Subject: Single-fibre plug-in transceiver for our switches

Hello,

We build network switches and media converters. Many of our customers have only one fibre left between two buildings. We need a Gigabit SFP transceiver module that works both ways over one single-mode fibre: 1.25 Gbit/s, 20 km, sending at 1550 nm and receiving at 1310 nm. We expect to take 200,000 a year. It is a middle-priced product. Buyers compare prices, but a failed link costs them more than the module.

It must fit any cage built to INF-8074. The shell is 13.55 x 8.55 mm and reaches 47.5 mm behind the stop; the cage opening is 14 x 8.95 mm. The card edge is 9.2 x 1.0 mm with 20 contacts at 0.8 mm. The cage's spring tab is caught 2.5 mm behind the stop by a catch 0.65 mm high, within 2.65 x 2.6 mm. The front takes one LC plug to IEC 61754-20, which presses with about 6 N. That push must not reach any solder joint.

Modules sit side by side behind a cabinet door. The front may be 14 mm wide at most and, ready for use, may stand out no more than 10 mm from the stop. Technicians swap modules under power, from the front, without tools. Releasing should take less than 10 N from one finger. Plugging in may take 18 N and pulling out 12.5 N. Latched, the module must hold against 90 N. It must not leak radio noise at the cage mouth.

The supply is 3.3 V, with at most 300 mA and 1 W. The module works from 0 to 70 °C indoors, with no airflow of its own.

We assemble optical modules ourselves. Aligning the optics is our dearest labour, so they must be aligned and tested before they go into the housing. Our toolmaker will not promise moulded housing sides thinner than 0.6 mm.

Regards,
Purchasing, switch division

# The design

## What the cage and the plug leave open

The standards fix the shell, card edge, catch and port. I am free to choose the optics, the release, the way the shell closes and how the plug's push is carried. Positions below run ahead of or behind the stop. The belly is the face with the catch.

The load cases are:
- 90 N pull on the catch
- 18 N push on the card edge
- 12.5 N pull on the handle
- 6 N from the plug

| Choice | Taken | Rejected, and why |
|---|---|---|
| Two directions on one fibre | 45° filter between fibre and laser, receiver at the side | Separate sender and receiver on a fibre splitter: fibre loops of 15 mm radius need 30 mm, and the shell is 13.55 wide |
| Port position | 3.125 mm off centre | Centred: the receiver and its leads reach 6.9 mm from the fibre axis to the board, and the tray's half-width is 6.6 |
| Release | Rocking lever that sinks its own hook | Sliding wedge that lifts the cage's tab: the effort then depends on each cage maker's spring |
| Shell | Moulded tray in a 0.15 mm sheet cover | Two moulded halves: 0.6 mm sides leave 6.18 mm on each side of the centre line, and the laser's holder reaches 6.28 |
| Holding the optics | Spring leaf over a V cradle | Rigid cap: a small height error leaves it loose or overloads it |

## One axis for light, another path for force

The plug's ferrule meets a fibre stub in a floating split sleeve. From the stub, 8.0 mm lead to the laser's header: the can focuses at 7.5 mm in air, and the glass in the beam adds about 0.5. The filter passes 1550 nm and turns 1310 nm sideways into the receiver. An isolator keeps reflections out of the laser.

The laser's header slides in a cup, 0.3 mm either way, until the focus is right, and is then welded. At the forward end its lens just reaches the isolator's glass, so there is no travel to spare. The receiver has 0.15 mm of room all round in its socket and is glued.

The plug's push goes from the stub through two press fits to the receptacle's collar, and from there into a rib in the body. The leads are not in this path. A 0.6 mm leaf, bent by 0.2 mm, presses the receptacle into its V. With 5.1 mm free length and 1.7 mm width, its stiffness is 3 x 190,000 x 0.0306 / 5.1³ = 131 N/mm, so it gives about 26 N. A height error of 0.05 mm changes that by only 6.5 N. But at 32.5 N the stress where the leaf narrows is 32.5 x 3.6/0.102 = 1,150 MPa, and full-hard 301 yields at about 965. The leaf must be thinner or of a harder temper.

## A hook that sinks when the handle opens

A wire bail lies folded round the nose, with its grip underneath. Its axle has a crank of 1.0 mm throw in the middle. Swinging the bail by 90° turns the crank up under the lever's front, 3.8 mm from the pivot. The lever rocks asin(1.0/3.8) = 15°, and the hook sinks from 0.65 mm above the belly to about 0.4 below.

The rods have 0.1 mm of play, which can cost 0.1 x 7.85/3.8 = 0.2 mm of that. A throw of 0.7 would sink the hook only 0.1 mm below the belly, and the play would bring it out again.

A tongue of the cover presses the lever down and raises the hook when the bail closes. The belly sheet round its root bends too, so I estimate only 2.3 N when released, still to be tested. At 5.3 mm from the root that gives 2.3 x 5.3 / 0.0195 = 625 MPa, so the cover must be spring strip.

## Ninety newtons through a part 12 mm wide

The cage's tab bears about 0.15 mm above the belly, higher than the lever's pivot. On an upright face, 90 N would turn the hook down with 90 x 0.55 = 50 N·mm, and only friction and the light tongue would hold it. The face therefore leans forward by 12°. The force now passes 0.33 mm to the other side of the pivot and lifts the hook.

The arm's smallest section is about 3.8 mm², so the mean tension is 90/3.8 = 24 MPa, with bending on top. The rods press on about 7 mm² of wall behind them, or 13 MPa. Die-cast zinc yields above 200 MPa, far over both; the bending has still to be worked out.

## Closing the shell and earthing it

The cover wraps the belly and sides and returns under the body with two lips. Three fingers on each side stand 14.2 mm across, free, and are squeezed into the 14 mm cage. Each presses with about 2 N (20 N/mm x 0.1 mm). At a friction of 0.2, all six add about 2.4 N to the insertion force. A lance in each side snaps into the body, so closing needs no tool.

## What each piece is made of

| Piece | Material | Process and what it asks |
|---|---|---|
| Body | Zinc, nickel plated | Hot-chamber die casting; draft, slides for the port and both sides, tapped holes |
| Latch lever | Zinc, nickel plated | Die casting; parting through the rods, a slide for the raked face |
| Cover | 301 spring strip, 0.15 | Progressive die; bend radius of at least four thicknesses, pilot hole |
| Bail | 301 spring wire, 0.9 | CNC wire former; one bend radius |
| Grip sleeve | PA6 | Moulded over the wire's ends |
| Optics retainer | 301 spring strip, 0.6 | Pierced and blanked flat, then tumbled |
| Optical block | 304 stainless | Metal injection moulding; cores form all seats |
| Receptacle bush, focus sleeve | 304 stainless | Turned; weld faces ground |
| Receptacle nose | 303 stainless | Turned; it is not welded, so free-cutting steel will do |
| Board | FR4, 1.0, four layers | Laminated, placed and reflowed |
| Label | Polyester, 0.05 | Steel-rule die |

At 200,000 a year the moulds and dies pay. The small round parts have press and sliding fits of 0.01 to 0.03 mm, so they are turned.

Bought parts are the laser and receiver cans, both filters, the isolator, the fibre stub, the split sleeve and two M1.6 x 4 screws. The board carries the laser driver, the limiting amplifier and a controller for identity and diagnostics, which are not drawn.

## Optics first, housing last

1. Press the stub into the bush, slip on the split sleeve and press on the receptacle nose.
2. Weld the focus sleeve to the block. Glue in the filters and isolator.
3. Align under power; weld the laser and receptacle, and glue the receiver.
4. Solder the leads to the board and test.
5. Lay optics and board into the body; screw down the retainer and board.
6. Lay in the bail with its moulded grip. Tilt the lever by 22°, slide its rods under the claws and let its tooth drop behind the keeper rib.
7. With the bail open, slide on the cover from the rear until it snaps. Add the label.

## Verdict against the brief

| Target | Verdict |
|---|---|
| Shell 13.55 x 8.55, 47.5 long | Met; the label adds 0.05 in height, and the cage leaves 0.4 |
| Card edge | Met in outline: 9.2 x 1.0, for 20 contacts at 0.8 |
| Catch 0.65 high, 2.5 behind the stop | Height met. Position not shown: the lever's play puts the face's top edge at 2.45 to 2.58, but where the tab bears the rake sets it 0.5 x tan 12° = 0.11 further back; compare with the standard's tolerance and move the face if it falls outside. About 0.2 below the belly when released, with the rods' play taken up |
| LC port | Met: 4.69 square at mid-depth and within 0.05 of that at the ends, for draft; stub 9.9 behind the catch faces |
| Front at most 14 wide, 10 out | Met: 13.7 and 8.3 with the bail shut |
| Hold 90 N | Mean stresses are low, but bending comes on top; to be tested |
| 18 N in, 12.5 N out | To be tested; the card connector adds to the fingers |
| Release under 10 N | Estimated at 5 N, nearly all of it the click; to be tested |
| Plug's push kept off the solder | Met, by the collar and rib |
| Swap from the front without tools | Met, by the bail; under power not shown, as staggered contact pads are not in the model yet |
| 1.25 Gbit/s, 20 km, radio noise, 0 to 70 °C | To be tested |
| 300 mA, 1 W | Expected 0.7 W, or 0.7/3.3 = 212 mA; to be tested |
| Optics aligned before housing | Met |
| Housing sides at least 0.6 | Met: about 0.7 at the board |
| Middle price | Not costed |

These weak spots stay open:
- The optics retainer would yield if its seat were 0.05 mm too low. It must be thinner or of a harder temper.
- The folded grip stands 2.65 mm over the face opposite the belly, where the SFP agreement recommends 2.0. It must come 0.65 mm closer, or the buyer must confirm the room.
- The open bail is strong in a straight pull (6.25 x 3.95/0.072 = 340 MPa in each leg at 12.5 N; spring wire yields above 1,000), but I estimate that about 11 N across the grip, past its stop, would bend the wire. It needs thicker wire.
- The grip swings across the port, so the fibre must be unplugged first. I have yet to ask the buyer whether that suits the technicians.

design.py (build123d, millimetres) builds the pieces and their assembly, and ends with product, the parts list, where each made piece names the folder of its shop programs. Its other words: bodies: what moves as one, the first standing still; joins: how the copies of a body hold; joints: a tree, each at 0 in the pose drawn; holds_by: the pair that keeps a setting, or hand, or load; flexible: thin and springy; stops: copies that meet at the end of a range; followers: pushed along until they touch; order: each copy with the way it comes from, and how far; show: about six seconds of the product at work; stands: false if it is held, hung or bolted down; mounted: what a wall, door or bench holds; bends: pressed aside as the other moves; part_of: the larger machine; limbs: a latch, tab or flap that bends as part of its piece; yearly: how many are made in a year; spec: the ratings, loads, sizes and flows of such a product; turn: leaves its place by turning; tools: tool points with their payload; tolerances: datums, sizes and fits that matter, by piece.

FILE: design.py
"""Gigabit single-fibre SFP transceiver, belly up. x = 0 is the stop that meets the cage."""
from math import acos, asin, atan2, cos, degrees, hypot, radians, sin, tan

from build123d import *


# SFP module, INF-8074: shell, card edge and latch hook
WIDTH, HEIGHT, LENGTH, BELLY_END = 13.55, 8.55, 47.5, 36.9
BELLY = 11.2
BACK = BELLY - HEIGHT
CARD_W, CARD_T, CARD_END = 9.2, 1.0, LENGTH - 3.2
CARD_TOP = BELLY - 2.25
CARD_Z = CARD_TOP - CARD_T
HOOK_X, HOOK_L, HOOK_W, HOOK_TIP, HOOK_H, HOOK_LAND = 2.55, 2.6, 2.6, 0.6, 0.65, 0.6

# LC receptacle, IEC 61754-20
PORT, PORT_Y, PORT_Z, PORT_END = 4.69, -3.125, 7.2, 3.3
CATCH_X, EAR_W, EAR_END, KEY_W, KEY_Z, STEM_W = -5.7, 4.6, -1.8, 3.45, 4.1, 2.65
GROOVE_Z, GROOVE_DEPTH, GROOVE_END = 8.35, 0.35, -3.2  # along the port's upper corners; their length
STUB_X, FERRULE_D, SNOUT_D, SNOUT_L = CATCH_X + 9.9, 1.25, 2.9, 4.0

# Cover. A corner of an outline may carry its radius as a third number.
SHEET = 0.15
BEND_R = 4 * SHEET
WALL_Y, CEILING = (WIDTH - SHEET) / 2, BELLY - SHEET
COVER_X, SLIT = 0.4, 0.3
LIP_Y = 5.0  # return lips under the body
SECTION = [(0, BELLY - SHEET / 2), (WALL_Y, BELLY - SHEET / 2), (WALL_Y, BACK + SHEET / 2), (LIP_Y, BACK + SHEET / 2)]
TAIL = [(LENGTH, 7.1, 0.4), (45.7, 7.1, 0.2), (45.7, 9.8, 0.5), (BELLY_END, 9.8, 0.2)]
SLOT_Z, SLOT_PITCH, SLOT_W, SLOT_END, FINGER_R = 9.5, 2.1, 0.5, 3.2, 0.4
SLOTS = [SLOT_Z - k * SLOT_PITCH for k in range(4)]
FINGER = [(SLOT_END, 0), (2.8, 0), (0.85, 0.35), (0.3, 0.2)]  # x, outward
LANCE_X, LANCE_END, LANCE_Z, LANCE_W = 19.7, 21.8, 5.75, 1.4
LANCE = [(LANCE_X, 0), (LANCE_X + 0.35, 0), (LANCE_END - 0.5, -0.65)]  # x, outward
TAB_X, TAB_W, TAB_Z, TAB_WINDOW_Y = 35.1, 1.2, 8.1, 5.9
TAB = [(TAB_Z, 0), (TAB_Z + 0.3, 0), (9.9, -0.4)]  # z, outward
TONGUE_Z, TONGUE_W, TONGUE_ROOT, TONGUE_R = 12.2, 5.2, 0.9, 1.5 * BEND_R
HEAD_X, HEAD_END, HEAD_W = -6.5, -3.2, 11.0
TONGUE = [(TONGUE_ROOT, BELLY - SHEET / 2), (-0.05, BELLY - SHEET / 2), (-0.8, TONGUE_Z + SHEET / 2), (HEAD_X, TONGUE_Z + SHEET / 2)]
HEAD = [(HEAD_X, HEAD_W / 2, 1.1), (HEAD_END, HEAD_W / 2, 1.1), (HEAD_END, TONGUE_W / 2, 0.5), (HEAD_END + 1, TONGUE_W / 2)]
WINDOW = [(HOOK_X - 0.2, 1.5, 0.3), (3.4, 1.5, 1.0), (HOOK_X + HOOK_L + 0.1, 0.55, 0.3)]
PILOT_X, PILOT_D = 34.9, 1.5
LABEL_X, LABEL_END, LABEL_W, LABEL_R, LABEL_T = 4.8, 34.8, 10.0, 1.0, 0.05

# Nose
NOSE_X, NOSE_END, NOSE_W, NOSE_TOP, NOSE_BOTTOM = -7.4, -0.6, 13.7, 10.2, 2.3
FACE_LOW, FACE_HIGH, BROW_X, CHIN_X, CHIN_Z, EDGE_R = 4.3, 8.3, -6.95, -5.9, 3.0, 0.25
FOOT_END, FOOT_Z, FOOT_W = -4.6, 1.75, 1.2
RECESS_D, RECESS_Z, RECESS_DEPTH = 3.0, 6.2, 0.4
LUG_Y, LUG_END_Y, LUG_TOP, LUG_X, LUG_END = 3.2, 5.1, 11.8, -6.5, -3.9
CLAW_X, CLAW_Y, CLAW_TOP = -1.7, 5.1, 12.1
FIT, PLAY, RUN, DRAFT, SLIDE_DRAFT, PORT_DRAFT = 0.03, 0.1, 0.15, 2, 0.5, 0.25

# Latch
WIRE, WIRE_R = 0.9, 1.0
AXLE_X, AXLE_Z = -5.3, NOSE_TOP + WIRE / 2
BAIL_W, LEG_X, KNEE_Z, GRIP_X = 12.7, NOSE_X - WIRE / 2, 1.4, -3.9
GRIP_D, GRIP_L, WIRE_GAP = 2.2, 8.4, 1.4  # the grip's length and the wire's ends
GRIP_Z = GRIP_D / 2
THROW, CRANK_W, CRANK_ANGLE, SWING = 1.0, 3.5, 45, 90  # crank in the bail's axle
STOP_W, STOP_END, STOP_TOP = 2.7, -3.3, 12.0  # the crank's stop
NUB_R, NUB_Y, DETENT, DETENT_SET = 0.6, GRIP_L / 2 + 0.3, 0.18, 0.1  # the bail's bar springs over this nub as it shuts
ROD_D, ROD_L, GUSSET_Y, GUSSET_T = 1.2, 12.0, 5.0, 1.0
PIVOT_X, PIVOT_Z = -1.5, NOSE_TOP + ROD_D / 2
LEVER_W, LEVER_TOP, LEVER_LIP, SLIDE_IN = 5.8, 12.1, 10.5, PIVOT_X + ROD_D / 2 - CLAW_X + 0.05
BEAD_X = -4.4  # behind the crank, so that the tongue also keeps the rods down
ARM_W, ARM_END, ARM_POCKET_X, ARM_FLOOR, TAIL_FLOOR = 3.8, HOOK_X + HOOK_L, -2.5, 8.65, 7.6  # arm under the cover
WEB_Z, KEEL_Z, KEEL_FLOOR = 10.7, 8.8, 7.0  # the arm is thin over the plug and deep beside it
HOOK_RAKE = 12
ROCK = degrees(asin(THROW / (PIVOT_X - AXLE_X)))
# A tooth under the lever runs behind the keeper through the whole stroke and holds the rods in their claws; it passes over only at TILT
TOOTH_X, KEEPER_X, KEEPER_TOP, TILT = -3.86, -4.0, 11.25, 22

# Tray
FLOOR, WALL, RIM, LOW_WALL = BACK + 0.9, 0.85, BACK + 1.5, 4.7
TRAY, TRAY_TOP, TRAY_END = WIDTH / 2 - SHEET - FIT, CEILING - FIT, LENGTH - 0.2
LEDGE_X, POST_X, POST_Y = 19.2, 33.7, 4.55
PEG_X, PEG_Y, PEG_D, PEG_HOLE, PEG_FOOT = 16.0, 2.3, 1.2, 1.3, 2.0
BOSS_X, BOSS_D, SCREW_D, SCREW_L, TAP_DRILL, RUN_OUT = 31.6, 3.4, 1.6, 4, 1.25, 0.55

# Optics along the fibre's axis
SNOUT_X, COLLAR_X, COLLAR_D = STUB_X - SNOUT_L, PORT_END + 0.1, 4.0
ENTRY_D, ENTRY_L, CHAMBER_D, CHAMFER, LEAD_IN = 1.35, 0.9, 1.7, 0.2, 0.25
SPLIT_X, SPLIT_D, SPLIT_L, STUB_L, STUB_ANGLE, STUB_PRESS = 1.2, 1.62, 4.5, 4.6, 6, 0.02
BUSH_X, BUSH_D, PRESS = 3.8, 2.4, 0.02
NECK_X, NECK_END, BLOCK_X = 5.0, 5.8, 7.3
CLAMP_T, CLAMP_SET, CLAMP_X, CLAMP_Y, CLAMP_PAD, CLAMP_TOE = 0.6, 0.2, 5.4, 3.6, 1.7, -5.7
CLAMP_Z = PORT_Z + COLLAR_D / 2 - CLAMP_SET  # its seat lies lower than the receptacle's flange, so that the screw bends it by CLAMP_SET
CLAMP = [(x, y, CLAMP_T / 2) for x, y in [(0, CLAMP_TOE - CLAMP_Y), (CLAMP_PAD, CLAMP_TOE - CLAMP_Y), (CLAMP_PAD, 2), (-CLAMP_PAD, 2), (-CLAMP_PAD, -0.9), (0, -3.1)]]
BLOCK_L, BLOCK_H, BLOCK_NEAR, BLOCK_FAR, STUB_BORE, BEAM_D = 6.2, 6.2, 2.5, 3.3, 1.6, 1.0
FILTER_X, BLOCK_END = BLOCK_X + BLOCK_L / 2, BLOCK_X + BLOCK_L
SPLITTER, SPLITTER_L, BLOCKER, GLASS_T, SEAT_W, SEAT_Y, SOCKET_Y = 1.6, 2.2, 2.4, 0.2, 1.8, 1.2, 1.85
ISOLATOR_X, ISOLATOR_D, ISOLATOR_L = FILTER_X + 1.7, 2.5, 1.0
LENS_D, LEAD_D, LEAD_R, LEAD_HOLD, LEAD_RUN, LEAD_FAN, LEAD_LAP = 1.5, 0.45, 0.7, 1.0, 0.8, 2.2, 1.45  # LEAD_HOLD stays straight at the glass seal
LASER_CAP, LASER_CAP_L, LASER_D, LASER_T, FOCAL = 3.6, 3.0, 5.6, 1.2, 7.5  # TO-56
GLASS_SHIFT = 0.5  # isolator and splitter carry the focus further than it lies in air
LASER_X = STUB_X + STUB_L + FOCAL + GLASS_SHIFT
FOCUS_D, FOCUS_NECK, FOCUS_BORE, FOCUS_FLOOR, FOCUS_L = 4.8, 2.4, 3.8, 3.0, 4.2
CUP_D, CUP_BORE = 6.3, LASER_D + 0.02  # the laser's header slides in this cup for focus, and is welded through its wall
DIODE_CAP, DIODE_CAP_L, DIODE_D, DIODE_T, DIODE_Y = 4.7, 2.2, 5.4, 0.4, 4.3  # TO-46
LASER_PINS = [(-0.7, -1, 0), (0.3, 0, 1), (1.3, 1, 0)]  # place on the board, place in the header; the case lead is cut off
DIODE_PINS = [(-1.8, -1.2, -0.4), (-0.9, -0.75, 1.0), (0, 0, -1.25), (0.9, 0.75, 1.0), (1.8, 1.2, -0.4)]

# Board ahead of the card edge
BOARD_W, BOARD_R, SCREW_HOLE, SHOULDER_X = 12.8, 0.5, 1.8, POST_X - 0.3
BOARD_X, BOARD_Y = LASER_X + LASER_T + LEAD_FAN, PORT_Y + DIODE_Y + DIODE_T + LEAD_FAN
WING_X, BAY_X, BAY_Y = 7.8, 14.2, 0.4
BOARD = [(x, y, BOARD_R) for x, y in [
    (CARD_END, -CARD_W / 2), (CARD_END, CARD_W / 2), (SHOULDER_X, CARD_W / 2), (SHOULDER_X, BOARD_W / 2), (WING_X, BOARD_W / 2), (WING_X, BOARD_Y),
    (BAY_X, BOARD_Y), (BAY_X, BAY_Y), (BOARD_X, BAY_Y), (BOARD_X, -BOARD_W / 2), (SHOULDER_X, -BOARD_W / 2), (SHOULDER_X, -CARD_W / 2)]]
TAPPED = [((BOSS_X, 0, CARD_Z), SCREW_L - CARD_T + RUN_OUT), ((CLAMP_X, CLAMP_Y, CLAMP_Z), SCREW_L - CLAMP_T + RUN_OUT)]  # mouth, depth of thread

UP = (Align.CENTER, Align.CENTER, Align.MIN)


def both(half):
    """Half an outline, and its mirror image across the centre line."""
    return half + [(x, -y, *r) for x, y, *r in reversed(half)]


def outline(corners):
    with BuildSketch() as sketch:
        Polygon(*[c[:2] for c in corners], align=None)
        for x, y, r in (c for c in corners if len(c) == 3):
            fillet(sketch.vertices().sort_by_distance((x, y, 0))[0], r)
    return sketch.sketch


def across(corners, y0, y1, mode=Mode.ADD):
    """Extrudes a side outline (x, z) from y0 to y1."""
    extrude(Plane.XZ.offset(-y0) * outline(corners), y1 - y0, dir=(0, 1, 0), mode=mode)


def drafted(x0, x1, y0, y1, z0, z1, mode=Mode.SUBTRACT, r=0.4, angle=DRAFT):
    """A pocket that widens, or a boss that narrows, from its outline at z0 toward z1."""
    base = Plane(((x0 + x1) / 2, (y0 + y1) / 2, z0), (1, 0, 0), (0, 0, z1 - z0))
    with BuildPart() as prism:
        with BuildSketch(base):
            Rectangle(x1 - x0, abs(y1 - y0))
        extrude(amount=abs(z1 - z0))
        draft(prism.faces().filter_by(Axis.Z, reverse=True), base, -angle if mode == Mode.SUBTRACT else angle)
        fillet(prism.edges().filter_by(lambda e: abs((e % 0).Z) > 0.9), r)
        if mode == Mode.SUBTRACT:
            fillet(prism.faces().sort_by(Axis(base.origin, base.z_dir))[0].edges(), r / 2)
    add(prism.part, mode=mode)


def strip(middle, plane, width, radius=BEND_R):
    """Sheet that is bent along a middle line, and extruded to both sides of its plane."""
    with BuildSketch(plane) as section:
        with BuildLine():
            FilletPolyline(*middle, radius=radius + SHEET / 2)
        trace(line_width=SHEET)
    extrude(section.sketch, width / 2, both=True)


def turned(profile):
    """Revolves a profile of (z, diameter) about z."""
    revolve(Plane.XZ * outline([(d / 2, z) for z, d in profile]), Axis.Z)


def wire(corners, d, radius):
    with BuildLine() as path:
        FilletPolyline(*corners, radius=radius)
    with BuildSketch(Plane(corners[0], z_dir=Vector(corners[1]) - Vector(corners[0]))) as section:
        Circle(d / 2)
    sweep(section.sketch, path.wire())


def port_core():
    """The LC port with its corner grooves and the way for the plug's latch, which one slide forms."""
    middle = Plane.YZ.offset((NOSE_X + PORT_END) / 2)
    with BuildPart() as core:
        with BuildSketch(Plane.YZ.offset(PORT_END)):
            with Locations((PORT_Y, PORT_Z)):
                Rectangle(PORT, PORT)
            with Locations((PORT_Y, KEY_Z)):
                Rectangle(KEY_W, PORT / 2, align=(Align.CENTER, Align.MIN))
        extrude(amount=NOSE_X - PORT_END - 1)
        with BuildSketch(Plane.YZ.offset(GROOVE_END)):
            with Locations((PORT_Y, GROOVE_Z)):
                Rectangle(PORT + 2 * GROOVE_DEPTH, PORT_Z + PORT / 2 - GROOVE_Z, align=(Align.CENTER, Align.MIN))
        extrude(amount=NOSE_X - GROOVE_END - 1)
        draft(core.faces().filter_by(Axis.X, reverse=True), middle, PORT_DRAFT)
    return core.part


def nub_centre():
    """The nub stands DETENT into the path of the bail's bar. Shut, the bar still presses on its flank by DETENT_SET."""
    bar = hypot(GRIP_X - AXLE_X, AXLE_Z - GRIP_Z)
    reach, apart = bar - WIRE / 2 + DETENT - NUB_R, WIRE / 2 + NUB_R - DETENT_SET
    angle = atan2(GRIP_X - AXLE_X, AXLE_Z - GRIP_Z) - acos((bar ** 2 + reach ** 2 - apart ** 2) / (2 * bar * reach))
    return AXLE_X + reach * sin(angle), AXLE_Z - reach * cos(angle)


def lance_window(side):
    """The window in the tray's wall that the cover's lance snaps into."""
    length = LANCE[-1][0] + 1.5 * PLAY - LANCE_X
    return Pos(LANCE_X + length / 2, side * TRAY, LANCE_Z) * Box(length, 2 * WALL + PLAY, LANCE_W + 2 * PLAY, mode=Mode.PRIVATE)

def make_body(tapped=True):
    inner, half, slope = TRAY - WALL, NOSE_W / 2, tan(radians(DRAFT))
    with BuildPart() as body:
        # Tray: bulkhead, low walls beside the optics, ledges for the board, a rim at the rear
        across([(NOSE_END, BACK), (TRAY_END, BACK), (TRAY_END, RIM), (TAB_X + 0.7, RIM), (TAB_X + 0.5, CARD_Z), (LEDGE_X, CARD_Z), (LEDGE_X - 0.8, LOW_WALL, 1),
                (BLOCK_X, LOW_WALL, 1), (BLOCK_X - 0.5, TRAY_TOP), (NOSE_END, TRAY_TOP)], -TRAY, TRAY)
        drafted(BLOCK_X - RUN, TRAY_END - WALL, -inner, inner, FLOOR, BELLY)
        drafted(0.2, PORT_END, 0.4, inner - 0.3, FLOOR, BELLY)
        for s in (-1, 1):
            drafted(POST_X - 0.15, BELLY_END, s * POST_Y, s * (TRAY + 1), FLOOR - PLAY, TRAY_TOP, Mode.ADD, r=0.5)
        with BuildSketch(Plane.YZ.offset(TAB_X - TAB_W / 2 - FIT)):  # slopes that the cover's rear tabs lie on; their ends stop the cover
            (root, _), (tip, lean) = TAB[1:]
            Polygon((TRAY, root - PLAY), (WIDTH, root - PLAY), (WIDTH, BELLY), (TRAY + lean * (BELLY - root) / (tip - root), BELLY), align=None)
            mirror(about=Plane.YZ)
        extrude(amount=BELLY_END - POST_X, mode=Mode.SUBTRACT)
        with BuildSketch(Plane.YZ):  # the section inside the cover and between its lips
            with Locations((0, BACK + SHEET + FIT)):
                RectangleRounded(2 * TRAY, TRAY_TOP - BACK - SHEET - FIT, BEND_R, align=(Align.CENTER, Align.MIN))
            with Locations((0, BACK)):
                Rectangle(2 * (LIP_Y - 0.2), 1, align=(Align.CENTER, Align.MIN))
        extrude(amount=LENGTH, both=True, mode=Mode.INTERSECT)
        add([lance_window(-1), lance_window(1)], mode=Mode.SUBTRACT)
        with Locations((BOSS_X, 0, FLOOR)):
            Cone(BOSS_D / 2 + (CARD_Z - FLOOR) * slope, BOSS_D / 2, CARD_Z - FLOOR, align=UP)
        with Locations((PEG_X, PEG_Y, FLOOR)):  # the peg that places the board and takes the connector's push
            Cone(PEG_FOOT / 2 + (CARD_Z - FLOOR) * slope, PEG_FOOT / 2, CARD_Z - FLOOR, align=UP)
            Cylinder(PEG_D / 2, CARD_TOP + CHAMFER - FLOOR, align=UP)
        chamfer(body.edges(Select.LAST).sort_by(Axis.Z)[-1], CHAMFER)

        # Nose, with a foot at each side of the bail's grip, and the nub that keeps the bail shut
        with BuildPart() as nose:
            across([(NOSE_END, NOSE_BOTTOM), (NOSE_END, NOSE_TOP), (BROW_X, NOSE_TOP), (NOSE_X, FACE_HIGH, 6), (NOSE_X, FACE_LOW), (CHIN_X, CHIN_Z), (CHIN_X + 0.1, NOSE_BOTTOM)], -half, half)
            fillet([e for e in nose.edges() if abs(e.center().Y) > half - PLAY and e.center().X < BROW_X and e.center().Z > FACE_LOW], EDGE_R)
        for s in (-1, 1):
            across([(CHIN_X + 0.1, NOSE_BOTTOM), (CHIN_X + 0.25, FOOT_Z, EDGE_R), (FOOT_END - 0.15, FOOT_Z, EDGE_R), (FOOT_END, NOSE_BOTTOM)], s * (half - FOOT_W), s * half)
        with BuildSketch(Plane.XZ.offset(-NUB_Y)):
            with Locations(nub_centre()):
                Circle(NUB_R)
                Rectangle(2 * NUB_R, NUB_R, align=(Align.CENTER, Align.MIN))
        extrude(amount=NUB_Y - BAIL_W / 2 + WIRE_R - PLAY)

        # Lugs for the bail, the crank's stop, and the keeper, backing and claws that hold the lever
        front, rear = AXLE_X - (WIRE + PLAY) / 2, AXLE_X + (WIRE + PLAY) / 2
        back, over = PIVOT_X + ROD_D / 2 + FIT, PIVOT_Z + ROD_D / 2 + PLAY
        seat = [(CLAW_X, NOSE_TOP - 0.4), (CLAW_X, NOSE_TOP), (back, NOSE_TOP, ROD_D / 2)]
        for s in (-1, 1):
            across([(BROW_X, NOSE_TOP), (LUG_X, LUG_TOP, EDGE_R), (front, LUG_TOP, EDGE_R), (front, NOSE_TOP)], s * LUG_Y, s * LUG_END_Y)
            across([(rear, NOSE_TOP), (rear, LUG_TOP, EDGE_R), (LUG_END - 0.2, LUG_TOP, EDGE_R), (LUG_END, NOSE_TOP)], s * LUG_Y, s * LUG_END_Y)
            across([*seat, (back, over, ROD_D / 2), (CLAW_X, over), (CLAW_X, CLAW_TOP, EDGE_R), (0, CLAW_TOP, EDGE_R), (0, NOSE_TOP + PLAY), (NOSE_END, NOSE_TOP - 0.4)], s * CLAW_Y, s * half)
        across([*seat, (back, TRAY_TOP), (NOSE_END, TRAY_TOP), (NOSE_END, NOSE_TOP - 0.4)], -CLAW_Y, CLAW_Y)
        across([(rear, NOSE_TOP), (rear, KEEPER_TOP), (KEEPER_X, KEEPER_TOP), (KEEPER_X, NOSE_TOP)], -LUG_Y, LUG_Y)
        across([(AXLE_X + WIRE / 2, NOSE_TOP), (AXLE_X + WIRE / 2, STOP_TOP, PLAY), (KEEPER_X + PLAY, STOP_TOP, EDGE_R), (STOP_END, NOSE_TOP)], -STOP_W / 2, STOP_W / 2)

        # Pockets for the lever's arm, its tail and its keel
        drafted(ARM_POCKET_X, BLOCK_X + 1, -ARM_W / 2 - PLAY, ARM_W / 2 + PLAY, ARM_FLOOR, BELLY, r=0.2)
        drafted(HOOK_X - 0.3, NECK_X - PLAY, -HOOK_W / 2 - RUN, 1, TAIL_FLOOR, BELLY, r=0.2)
        drafted(CLAW_X, NECK_X, -PLAY, ARM_W / 2 + PLAY, KEEL_FLOOR, BELLY, r=0.2)

        # LC port, its latch window and catch shoulders, and the blanked second port
        add(port_core(), mode=Mode.SUBTRACT)
        drafted(CATCH_X, EAR_END, PORT_Y - EAR_W / 2, PORT_Y + EAR_W / 2, PORT_Z - PORT / 2 + 0.4, 0, r=0.2, angle=SLIDE_DRAFT)
        drafted(NOSE_X - 1, CATCH_X + 1, PORT_Y - STEM_W / 2, PORT_Y + STEM_W / 2, KEY_Z + 0.6, 0)
        drafted(NOSE_X, CATCH_X + 0.6, PORT_Y - EAR_W / 2 - PLAY, PORT_Y + EAR_W / 2 + PLAY, CHIN_Z + 0.4, 0, r=0.2)  # relief in the chin
        drafted(CHIN_X + 0.9, GROOVE_END, 0.4, NUB_Y - 0.4, NOSE_TOP - 1, 0)  # cored out from below
        with BuildSketch(Plane.YZ.offset(NOSE_X)):
            with Locations((-PORT_Y, RECESS_Z)):
                Circle(RECESS_D / 2)
        extrude(amount=RECESS_DEPTH, taper=25, mode=Mode.SUBTRACT)

        # V cradle for the receptacle's collar and flange, the rib between them that takes the plug's push, and the retainer's seat
        drafted(SNOUT_X - 0.2, BLOCK_X + 1, PORT_Y - COLLAR_D / 2 - 0.2, PORT_Y + COLLAR_D / 2 + 0.2, ARM_FLOOR, BELLY, r=0.2)
        for x0, x1, r in ((PORT_END - 1, NECK_X, COLLAR_D / 2), (NECK_X, NECK_END, BUSH_D / 2 + PLAY), (NECK_END - PLAY, BLOCK_X, COLLAR_D / 2)):
            wide, vee = r + PLAY, r / sin(radians(45))
            with BuildSketch(Plane((x0, PORT_Y, PORT_Z), (0, 0, 1), (-1, 0, 0))):
                Polygon(*both([(-wide, vee - wide), (wide - vee, wide), (HEIGHT, wide + HEIGHT * slope)]), align=None)
            extrude(amount=x1 - x0, dir=(1, 0, 0), mode=Mode.SUBTRACT)
        drafted(CLAMP_X - PLAY, BLOCK_X + 1, CLAMP_TOE - PLAY, PORT_Y, ARM_FLOOR, BELLY, r=0.2)
        drafted(PORT_END - 1, BLOCK_X + 1, 1, inner, CLAMP_Z, BELLY, r=0.2)
        for mouth, depth in TAPPED if tapped else []:
            with Locations(mouth):
                Hole(SCREW_D / 2, depth)
                Hole(TAP_DRILL / 2, depth + RUN_OUT)
    return body.part


def make_cover():
    with BuildPart() as cover:
        # One half: belly, side and lip, with the slots between the fingers and the windows of lance and tab
        strip(SECTION, Plane.YZ.offset((COVER_X + LENGTH) / 2), LENGTH - COVER_X)
        with BuildSketch(Plane.XZ):
            add(outline([(SLOT_END, BACK), (LENGTH, BACK), *TAIL, (BELLY_END, BELLY), (COVER_X, BELLY), (COVER_X, SLOT_Z + SLOT_W / 2), (SLOT_END - SLOT_W / 2, SLOT_Z + SLOT_W / 2), (SLOT_END - SLOT_W / 2, SLOTS[-1]), (SLOT_END, SLOTS[-1])]))
            with Locations(*[(SLOT_END / 2, z) for z in SLOTS]):
                SlotOverall(SLOT_END, SLOT_W, mode=Mode.SUBTRACT)
            with Locations((LANCE_X, LANCE_Z)):
                Rectangle(LANCE_END - LANCE_X, LANCE_W + 2 * SLIT, align=(Align.MIN, Align.CENTER), mode=Mode.SUBTRACT)
        extrude(amount=WIDTH, both=True, mode=Mode.INTERSECT)
        with Locations((TAB_X, TAB_WINDOW_Y, TAB_Z)):
            Box(TAB_W + 2 * SLIT, WIDTH, HEIGHT, align=(Align.CENTER, Align.MIN, Align.MIN), mode=Mode.SUBTRACT)

        # Grounding fingers, the lance that snaps into the body, and the rear tab
        with BuildPart(mode=Mode.PRIVATE) as finger:
            strip([(x, WALL_Y + out) for x, out in FINGER], Plane.XY, SLOT_PITCH - SLOT_W)
            fillet(finger.edges().filter_by(lambda e: abs(e.length - SHEET) < 0.001).sort_by(Axis.X)[:2], FINGER_R)
        with Locations(*[(0, 0, z - SLOT_PITCH / 2) for z in SLOTS[:-1]]):
            add(finger.part)
        strip([(x, WALL_Y + out) for x, out in LANCE], Plane.XY.offset(LANCE_Z), LANCE_W)
        strip([(WALL_Y + out, z) for z, out in TAB], Plane.YZ.offset(TAB_X), TAB_W)
        mirror(about=Plane.XZ)

        # Window for the hook, pilot hole, and the tongue: the latch's leaf spring, whose head covers the bail's lugs
        with BuildSketch(Plane.XY.offset(BELLY)):
            add(outline(both(WINDOW)))
            with Locations((PILOT_X, 0)):
                Circle(PILOT_D / 2)
            with Locations(*[(0, s * (TONGUE_W + SLIT) / 2) for s in (-1, 1)]):
                SlotOverall(2 * TONGUE_ROOT, SLIT)
        extrude(amount=-SHEET, mode=Mode.SUBTRACT)
        strip(TONGUE[:-1] + [(HEAD_END, TONGUE[-1][1])], Plane.XZ, TONGUE_W, TONGUE_R)
        with BuildSketch(Plane.XY.offset(TONGUE_Z)):
            add(outline(both(HEAD)))
        extrude(amount=SHEET)
    return cover.part


def hook_rake(y0, y1):
    """The room ahead of the hook's holding face."""
    top, foot = BELLY + HOOK_H, CEILING - RUN
    with BuildPart() as room:
        across([(HOOK_X - 1, foot), (HOOK_X + (top - foot) * tan(radians(HOOK_RAKE)), foot), (HOOK_X, top), (HOOK_X - 1, top)], y0, y1)
    return room.part


def make_lever():
    cam, arm_top, heel = AXLE_Z + WIRE / 2, CEILING - RUN, PIVOT_X + ROD_D / 2
    lip, under, groove = AXLE_X - THROW - WIRE / 2 - PLAY / 2, NOSE_TOP + RUN, KEEPER_TOP + PLAY
    with BuildPart() as lever:
        # Plate: lip, cam face, the groove and tooth at the keeper, heel, a bead for the tongue, and a window over the crank's stop
        across([(NOSE_X, LEVER_LIP, EDGE_R), (lip - PLAY / 2, LEVER_LIP), (lip, cam), (AXLE_X + 0.25, cam), (AXLE_X + 0.45, groove), (TOOTH_X - PLAY / 2, groove), (TOOTH_X, under),
                (TOOTH_X + SLIDE_IN, under + SLIDE_IN * tan(radians(TILT))), (PIVOT_X, under), (heel, PIVOT_Z), (heel - 0.2, arm_top + 0.5), (PIVOT_X - 0.3, LEVER_TOP, 0.5),
                (BEAD_X + 0.3, LEVER_TOP), (BEAD_X + 0.1, TONGUE_Z), (BEAD_X - 0.1, TONGUE_Z), (BEAD_X - 0.3, LEVER_TOP), (NOSE_X, LEVER_TOP - 0.3, EDGE_R)], -LEVER_W / 2, LEVER_W / 2)
        drafted(AXLE_X + 0.25, STOP_END + SLIDE_IN, -STOP_W / 2 - RUN, STOP_W / 2 + RUN, NOSE_TOP - 0.2, LEVER_TOP + 1, r=0.2)
        # Arm: a web that clears a fitted plug when released, and a keel on the side of the blanked port
        with BuildPart() as arm:
            top = [(ARM_END, arm_top), (heel + 0.5, arm_top), (PIVOT_X, arm_top + 0.7), (PIVOT_X, under)]
            across([*top, (heel + 1, WEB_Z - 0.7), (HOOK_X, WEB_Z - PLAY), (HOOK_X + HOOK_LAND, WEB_Z), (ARM_END, WEB_Z - 0.4)], -ARM_W / 2, 0)
            across([*top, (heel + 2, KEEL_Z), (HOOK_X, KEEL_Z), (ARM_END, WEB_Z - 0.4)], 0, ARM_W / 2)
            with BuildSketch():
                add(outline(both([(PIVOT_X, ARM_W / 2), (HOOK_X, ARM_W / 2), (ARM_END, HOOK_TIP)])))
            extrude(amount=LEVER_TOP, mode=Mode.INTERSECT, dir=(0, 0, 1))
        # Pivot rods with their gussets
        with Locations((PIVOT_X, 0, PIVOT_Z)):
            Cylinder(ROD_D / 2, ROD_L, rotation=(90, 0, 0))
        with BuildSketch(Plane.YZ.offset(PIVOT_X)):
            Polygon((-GUSSET_Y, PIVOT_Z), (GUSSET_Y, PIVOT_Z), (GUSSET_Y, PIVOT_Z + 0.45), (LEVER_W / 2, LEVER_TOP - 0.5), (-LEVER_W / 2, LEVER_TOP - 0.5), (-GUSSET_Y, PIVOT_Z + 0.45), align=None)
        extrude(amount=GUSSET_T / 2, both=True)
        # SFP latch hook: raked holding face, ramp to the rear
        with BuildPart() as hook:
            with BuildSketch(Plane.XY.offset(arm_top)):
                add(outline(both([(HOOK_X, HOOK_W / 2, EDGE_R), (HOOK_X + HOOK_LAND, HOOK_W / 2, 0.5), (ARM_END, HOOK_TIP / 2)])))
            extrude(amount=BELLY + HOOK_H - arm_top)
            across([(HOOK_X + HOOK_LAND, BELLY + HOOK_H), (ARM_END, arm_top + PLAY / 2), (ARM_END, BELLY + HOOK_H)], -HOOK_W, HOOK_W, Mode.SUBTRACT)
            add(hook_rake(-HOOK_W, HOOK_W), mode=Mode.SUBTRACT)
    with BuildPart() as about_pivot:
        with Locations((-PIVOT_X, 0, -PIVOT_Z)):
            add(lever.part)
    return about_pivot.part


def bail_corners():
    """The wire's corners about the axle, from one end in the grip round to the other."""
    leg, bar, low = LEG_X - AXLE_X, GRIP_X - AXLE_X, GRIP_Z - AXLE_Z
    return both([(bar, WIRE_GAP / 2, low), (bar, BAIL_W / 2, low), (leg, BAIL_W / 2, KNEE_Z - AXLE_Z), (leg, BAIL_W / 2, 0), (0, BAIL_W / 2, 0),
                 (0, CRANK_W / 2 + THROW / tan(radians(CRANK_ANGLE)), 0), (-THROW, CRANK_W / 2, 0)])


def make_bail():
    with BuildPart() as bail:
        wire(bail_corners(), WIRE, WIRE_R)
    return bail.part


def make_grip():
    with BuildPart() as grip:
        Cylinder(GRIP_D / 2, GRIP_L, rotation=(90, 0, 0))
        fillet(grip.edges().filter_by(GeomType.CIRCLE), EDGE_R)
        with Locations(Plane.XZ.offset(WIRE_GAP / 2), Plane.XZ.reverse().offset(WIRE_GAP / 2)):
            Cylinder(WIRE / 2, GRIP_L, align=UP, mode=Mode.SUBTRACT)
    return grip.part


def make_label():
    with BuildPart() as label:
        with BuildSketch():
            RectangleRounded(LABEL_END - LABEL_X, LABEL_W, LABEL_R)
        extrude(amount=LABEL_T)
    return label.part


def make_board():
    with BuildPart() as board:
        with BuildSketch():
            add(outline([(x, -y, r) for x, y, r in BOARD]))  # its top faces the tray
            with Locations((BOSS_X, 0)):
                Circle(SCREW_HOLE / 2, mode=Mode.SUBTRACT)
            with Locations((PEG_X, -PEG_Y)):
                Circle(PEG_HOLE / 2, mode=Mode.SUBTRACT)
        extrude(amount=CARD_T, dir=(0, 0, 1))
    return board.part


def make_retainer():
    """A leaf of spring strip, drawn flat: its toe presses the receptacle's flange into the cradle."""
    with BuildPart() as leaf:
        with BuildSketch():
            add(outline(CLAMP))
            Circle(SCREW_HOLE / 2, mode=Mode.SUBTRACT)
        extrude(amount=CLAMP_T)
    return leaf.part


def make_snout():
    length, collar, seat = NECK_X - SNOUT_X, COLLAR_X - SNOUT_X, BUSH_X - SNOUT_X
    with BuildPart() as snout:
        turned([(0, SNOUT_D - 2 * CHAMFER), (CHAMFER, SNOUT_D), (collar, SNOUT_D), (collar, COLLAR_D), (length, COLLAR_D), (length, BUSH_D), (seat, BUSH_D),
                (seat, CHAMBER_D), (ENTRY_L, CHAMBER_D), (ENTRY_L, ENTRY_D), (CHAMFER, ENTRY_D), (0, ENTRY_D + 2 * CHAMFER)])
    return snout.part


def make_bush():
    """Its end seats in the nose and its flange holds the stub; the split sleeve floats in the chamber."""
    length, neck, d, bore = BLOCK_X - BUSH_X, NECK_END - BUSH_X, BUSH_D + PRESS, FERRULE_D - STUB_PRESS
    with BuildPart() as bush:
        turned([(0, d - CHAMFER), (LEAD_IN, d), (neck, d), (neck, COLLAR_D - 2 * LEAD_IN), (neck + LEAD_IN, COLLAR_D), (length, COLLAR_D),
                (length, bore), (neck, bore), (neck, CHAMBER_D), (0, CHAMBER_D)])
    return bush.part


def make_focus_sleeve():
    with BuildPart() as sleeve:
        turned([(0, FOCUS_D), (FOCUS_NECK, FOCUS_D), (FOCUS_NECK, CUP_D), (FOCUS_L, CUP_D), (FOCUS_L, CUP_BORE), (FOCUS_FLOOR, CUP_BORE), (FOCUS_FLOOR, FOCUS_BORE), (0, FOCUS_BORE)])
    return sleeve.part

def block_cores():
    """The receiver's socket with the two filters' seats, the bore toward the fibre, and the isolator's seat toward the laser."""
    shift = GLASS_T * cos(radians(45))
    x0, x1 = (shift - SEAT_W) / 2, (shift + SEAT_W) / 2
    with BuildPart() as socket:
        with BuildSketch(Plane.XZ.offset(-SOCKET_Y)):
            Circle(DIODE_CAP / 2 + RUN)  # room to align the can
        extrude(amount=-BLOCK_FAR)
        with BuildSketch(Plane.XZ.offset(-SEAT_Y)):
            Rectangle(BLOCKER + PLAY, BLOCKER + PLAY)
        extrude(amount=-BLOCK_FAR)
        with BuildSketch():
            Polygon((x0, x0 - 2 * shift), (x1, x1 - 2 * shift), (x1, SEAT_Y), (x0, SEAT_Y), align=None)
        extrude(amount=SEAT_W / 2, both=True)
    with BuildPart() as fibre:
        Cylinder(STUB_BORE / 2, BLOCK_L, rotation=(0, -90, 0), align=UP)
        split(bisect_by=Plane(origin=(0, 0, 0), z_dir=(-1, 1, 0)))
    with BuildPart() as laser:
        Cylinder(BEAM_D / 2, BLOCK_L, rotation=(0, 90, 0), align=UP)
        with Locations(Plane.YZ.offset(ISOLATOR_X - FILTER_X)):
            Cylinder((ISOLATOR_D + PLAY) / 2, BLOCK_L / 2, align=UP)
    return [socket.part, fibre.part, laser.part]


def make_block():
    with BuildPart() as block:
        with BuildSketch(Plane.YZ):
            add(outline(both([(BLOCK_FAR, BLOCK_H / 2, 0.3), (-BLOCK_NEAR, BLOCK_H / 2 - PLAY, 1.5)])))
        extrude(amount=BLOCK_L / 2, both=True)
        add(block_cores(), mode=Mode.SUBTRACT)
    return block.part


def make_can(cap, cap_l, header, header_t, pins):
    """A TO can, lens toward -z. Its leads are held at the seals and formed in a jig to lie on the board."""
    level = CARD_Z - LEAD_D / 2 - PORT_Z
    with BuildPart() as can:
        turned([(-cap_l, 0), (-cap_l, cap), (0, cap), (0, header), (header_t, header), (header_t, 0)])
        with Locations((0, 0, 0.25 - cap_l)):
            Sphere(LENS_D / 2)
        for pad, u, v in pins:
            offset = hypot(pad - u, level - v)
            run = min(offset, LEAD_RUN)
            corner = header_t + LEAD_HOLD + LEAD_R * tan(atan2(offset, run) / 2)
            wire([(u, v, header_t - 0.1), (u, v, corner), (pad, level, corner + run), (pad, level, header_t + LEAD_FAN + LEAD_LAP)], LEAD_D, LEAD_R)
    return can.part


def make_isolator():
    with BuildPart() as isolator:
        turned([(0, BEAM_D), (0, ISOLATOR_D), (ISOLATOR_L, ISOLATOR_D), (ISOLATOR_L, BEAM_D), (ISOLATOR_L - PLAY, BEAM_D), (ISOLATOR_L - PLAY, 0), (PLAY, 0), (PLAY, BEAM_D)])
    return isolator.part


def make_split_sleeve():
    with BuildPart() as sleeve:
        with BuildSketch():
            Circle(SPLIT_D / 2)
            Circle(FERRULE_D / 2, mode=Mode.SUBTRACT)
            Rectangle(0.2, SPLIT_D, align=(Align.CENTER, Align.MIN), mode=Mode.SUBTRACT)
        extrude(amount=SPLIT_L)
    return sleeve.part


def make_stub():
    with BuildPart() as stub:
        turned([(0, 0), (0, FERRULE_D - CHAMFER), (CHAMFER, FERRULE_D), (STUB_L + 1, FERRULE_D), (STUB_L + 1, 0)])
        split(bisect_by=Plane.XY.offset(STUB_L).rotated((STUB_ANGLE, 0, 0)), keep=Keep.BOTTOM)  # reflections miss the laser
    return stub.part


def make_filter(width, length):
    with BuildPart() as glass:
        Box(width, length, GLASS_T, align=UP)
    return glass.part


def make_screw():
    with BuildPart() as screw:
        turned([(-SCREW_L, 0), (-SCREW_L, 1.2), (0.2 - SCREW_L, SCREW_D), (0, SCREW_D), (0, 3.2), (0.55, 3.2), (1.3, 2.0), (1.3, 0)])
        with BuildSketch(Plane.XY.offset(1.3)):
            Rectangle(1.7, 0.35)
            Rectangle(0.35, 1.7)
        extrude(amount=-0.8, mode=Mode.SUBTRACT)
    return screw.part


def on_axis(x):
    return Plane((x, PORT_Y, PORT_Z), (0, 1, 0), (1, 0, 0)).location


def on_side(y):
    return Plane((FILTER_X, PORT_Y + y, PORT_Z), (-1, 0, 0), (0, 1, 0)).location


if __name__ == "__main__":
    assembly = Compound(children=[
        Location() * make_body(),  # Body-1
        Location() * make_cover(),  # Cover-1
        Location((PIVOT_X, 0, PIVOT_Z)) * make_lever(),  # Latch lever-1
        Location((AXLE_X, 0, AXLE_Z)) * make_bail(),  # Bail-1
        Location((GRIP_X, 0, GRIP_Z)) * make_grip(),  # Grip sleeve-1
        Location(((LABEL_X + LABEL_END) / 2, 0, BELLY)) * make_label(),  # Label-1
        Location((0, 0, CARD_TOP), (180, 0, 0)) * make_board(),  # Board-1
        Location((BOSS_X, 0, CARD_TOP)) * make_screw(),  # Board screw, thread lock-1
        Location((CLAMP_X, CLAMP_Y, CLAMP_Z)) * make_retainer(),  # Optics retainer-1
        Location((CLAMP_X, CLAMP_Y, CLAMP_Z + CLAMP_T)) * make_screw(),  # Retainer screw, thread lock-1
        on_axis(SNOUT_X) * make_snout(),  # Receptacle nose-1
        on_axis(BUSH_X) * make_bush(),  # Receptacle bush-1
        on_axis(SPLIT_X) * make_split_sleeve(),  # Split sleeve-1
        on_axis(STUB_X) * make_stub(),  # Fibre stub ferrule-1
        Location((FILTER_X, PORT_Y, PORT_Z)) * make_block(),  # Optical block-1
        Plane((FILTER_X, PORT_Y, PORT_Z), (0, 0, 1), (1, -1, 0)).location * make_filter(SPLITTER, SPLITTER_L),  # Splitting filter-1
        on_side(SEAT_Y) * make_filter(BLOCKER, BLOCKER),  # Blocking filter-1
        on_axis(ISOLATOR_X) * make_isolator(),  # Isolator-1
        on_axis(BLOCK_END) * make_focus_sleeve(),  # Focus sleeve-1
        on_axis(LASER_X) * make_can(LASER_CAP, LASER_CAP_L, LASER_D, LASER_T, LASER_PINS),  # Laser-1
        on_side(DIODE_Y) * make_can(DIODE_CAP, DIODE_CAP_L, DIODE_D, DIODE_T, DIODE_PINS),  # Receiver-1
    ])

X, Y, Z, FRONT = [1, 0, 0], [0, 1, 0], [0, 0, 1], [-1, 0, 0]
product = {
    "name": "Gigabit BiDi SFP transceiver module",
    "yearly": 200000,
    "pieces": {
        "Body": {"folder": "body", "material": "zinc", "finish": "nickel"},
        "Cover": {"folder": "cover", "material": "stainless spring steel 301", "finish": "stainless steel", "flexible": True},
        "Latch lever": {"folder": "latch_lever", "material": "zinc", "finish": "nickel"},
        "Bail": {"folder": "bail", "material": "stainless spring steel 301", "finish": "stainless steel", "flexible": True},
        "Grip sleeve": {"folder": "grip_sleeve", "material": "PA6", "finish": "#d6d600 plastic"},
        "Label": {"folder": "label", "material": "PET", "finish": "white plastic"},
        "Board": {"folder": "board", "material": "FR4", "finish": "green"},
        "Optics retainer": {"folder": "optics_retainer", "material": "stainless spring steel 301", "finish": "stainless steel", "flexible": True},
        "Receptacle nose": {"folder": "receptacle_nose", "material": "stainless steel 303", "finish": "stainless steel"},
        "Receptacle bush": {"folder": "receptacle_bush", "material": "stainless steel 304", "finish": "stainless steel"},
        "Optical block": {"folder": "optical_block", "material": "stainless steel 304", "finish": "stainless steel"},
        "Focus sleeve": {"folder": "focus_sleeve", "material": "stainless steel 304", "finish": "stainless steel"},
        "Board screw, thread lock": {"bought": "ISO7045 M1.6x4"},
        "Retainer screw, thread lock": {"bought": "ISO7045 M1.6x4"},
        "Split sleeve": {"bought": "zirconia split sleeve for 1.25 ferrules, 1.62 x 4.5", "material": "zirconia ceramic", "finish": "white ceramic", "grams": 0.03},
        "Fibre stub ferrule": {"bought": "zirconia fibre stub 1.25 x 4.6, 9/125 single-mode, UPC, inner face 6 degrees", "material": "zirconia ceramic", "finish": "white ceramic", "grams": 0.04},
        "Splitting filter": {"bought": "WDM filter 45 degrees, passes 1550 nm, reflects 1310 nm, 1.6 x 2.2 x 0.2", "material": "glass", "finish": "clear", "grams": 0.001},
        "Blocking filter": {"bought": "band-pass filter 1310 nm, 2.4 x 2.4 x 0.2", "material": "glass", "finish": "clear", "grams": 0.003},
        "Isolator": {"bought": "free-space optical isolator 1550 nm, 30 dB, in its ring magnet, 2.5 x 1.0, aperture 0.9", "material": "glass", "finish": "nickel", "grams": 0.03},
        "Laser": {"bought": "DFB laser diode 1550 nm with monitor diode (0.1 to 0.9 mA), TO-56 lens can, focus at 7.5, isolated case, 1.2 V 0.04 W", "material": "steel", "finish": "gold", "grams": 0.35},
        "Receiver": {"bought": "PIN photodiode with amplifier 1.25 Gbit/s, TO-46 lens can, 3.3 V 0.09 W", "material": "steel", "finish": "gold", "grams": 0.25},
    },
    "tolerances": {  # the press fit that takes the plug's push from the bush to the nose's collar
        "Receptacle bush": {"features": [{"at": [(BUSH_D + PRESS) / 2, 0, (NECK_X - BUSH_X) / 2], "size": "js7"}]},
        "Receptacle nose": {"features": [{"at": [BUSH_D / 2, 0, (NECK_X + BUSH_X) / 2 - SNOUT_X], "size": "JS7"}]},
    },
    "bodies": {"module": ["Body-1"], "bail": ["Bail-1", "Grip sleeve-1"], "lever": ["Latch lever-1"]},
    "joins": [
        ["Cover-1", "Body-1", "snap"], ["Label-1", "Cover-1", "glue"], ["Grip sleeve-1", "Bail-1", "overmould"],
        # The split sleeve springs over the stub, and is drawn at its fitted bore
        ["Fibre stub ferrule-1", "Receptacle bush-1", "press"], ["Fibre stub ferrule-1", "Split sleeve-1", "press"], ["Receptacle nose-1", "Receptacle bush-1", "press"],
        # Not arc seams but laser spot welds, made while the optics are aligned under power
        ["Receptacle bush-1", "Optical block-1", "weld"], ["Focus sleeve-1", "Optical block-1", "weld"], ["Laser-1", "Focus sleeve-1", "weld"],
        # The glue round the receiver also insulates its case from the block
        ["Splitting filter-1", "Optical block-1", "glue"], ["Blocking filter-1", "Optical block-1", "glue"], ["Isolator-1", "Optical block-1", "glue"], ["Receiver-1", "Optical block-1", "glue"],
        ["Laser-1", "Board-1", "solder"], ["Receiver-1", "Board-1", "solder"],
    ],
    "joints": [
        {"name": "bail", "type": "hinge", "on": "module", "moves": "bail", "at": [AXLE_X, 0, AXLE_Z], "axis": Y, "range": [0, SWING], "holds_by": ["Bail-1", "Body-1"]},
        {"name": "latch", "type": "hinge", "on": "module", "moves": "lever", "at": [PIVOT_X, 0, PIVOT_Z], "axis": Y, "range": [0, ROCK]},  # the crank ends its travel
    ],
    "limbs": [{"name": "tongue", "of": "Cover-1", "box": [[HEAD_X - 1, -HEAD_W / 2 - 0.2, CEILING - 0.1], [COVER_X - 0.05, HEAD_W / 2 + 0.2, TONGUE_Z + 1]],
               "at": [COVER_X, 0, BELLY - SHEET / 2], "axis": Y, "range": [0, 9.5]}],
    "bends": [["Bail-1", "Body-1"]],
    # The tongue is bent further than it sits: it presses the lever onto the crank, and so raises the hook
    "followers": [{"joint": "latch", "between": ["Latch lever-1", "Bail-1"], "toward": -1}, {"joint": "tongue", "between": ["tongue", "Latch lever-1"], "toward": -1}],
    "stops": [{"joint": "bail", "at": 0, "between": ["Bail-1", "Body-1"]}, {"joint": "bail", "at": SWING, "between": ["Bail-1", "Body-1"]}],
    "order": [
        {"group": "receptacle", "steps": [
            {"put": ["Receptacle bush-1"]},
            {"put": ["Fibre stub ferrule-1"], "from": X, "travel": 6},  # pressed to a stop in the tool, gauged from the bush's end
            {"put": ["Split sleeve-1"], "from": FRONT, "travel": 8},
            {"put": ["Receptacle nose-1"], "from": FRONT, "travel": 8}]},
        {"group": "optics", "steps": [
            {"put": ["Optical block-1"]},
            {"put": ["Focus sleeve-1"], "from": X, "travel": 6},
            {"put": ["Splitting filter-1"], "from": Y, "travel": 8},
            {"put": ["Blocking filter-1"], "from": Y, "travel": 8},
            {"put": ["Isolator-1"], "from": X, "travel": 8},
            {"put": ["Laser-1"], "from": X, "travel": 8},
            {"put": ["@receptacle"], "from": FRONT, "travel": 6},
            {"put": ["Receiver-1"], "from": Y, "travel": 8},
            {"put": ["Board-1"], "from": Z, "travel": 8}]},
        {"group": "handle", "steps": [{"put": ["Bail-1"]}, {"put": ["Grip sleeve-1"], "from": [0, 0, -1], "travel": 4}]},  # moulded in place, not pushed on
        {"put": ["Body-1"]},
        {"put": ["@optics"], "from": Z, "travel": 12},
        {"put": ["Optics retainer-1"], "from": Z, "travel": 10},
        {"put": ["Retainer screw, thread lock-1", "Board screw, thread lock-1"], "from": Z, "travel": 10},
        {"put": ["@handle"], "turn": {"at": [AXLE_X, 0, AXLE_Z], "axis": Y, "angle": SWING}, "from": Z, "travel": 8},
        {"put": ["Latch lever-1"], "turn": {"at": [PIVOT_X, 0, PIVOT_Z], "axis": Y, "angle": TILT}, "path": [[-SLIDE_IN, 0, 0], [0, 0, 8]]},
        {"put": ["Cover-1"], "from": X, "travel": 58},  # its sides spring open over the lances, and the hook ducks under its belly
        {"put": ["Label-1"], "from": Z, "travel": 5},
    ],
    "show": [{"move": {"bail": SWING}, "seconds": 2}, {"move": {"bail": 0}, "seconds": 1.5}, {"move": {"bail": SWING}, "seconds": 1.5}, {"move": {"bail": 0}, "seconds": 1}],
    "stands": False, "part_of": "network switch", "mounted": ["Body-1", "Cover-1"],  # it slides in a cage, and only the hook keeps it there
    "spec": {
        "mates": [["Cover-1", "SFP module"], ["Body-1", "LC adapter"]],
        "swap": {"pull": FRONT, "grip": "Grip sleeve-1", "release": "bail", "tools": False},
        "size": [55.4, NOSE_W, 12.9],
        "volts": 3.3, "watts": 0.7, "celsius": [0, 70],
        "loads": [{"on": "Latch lever-1", "newtons": 90, "way": X, "at": [HOOK_X, 0, BELLY + SHEET]}],
    },
}
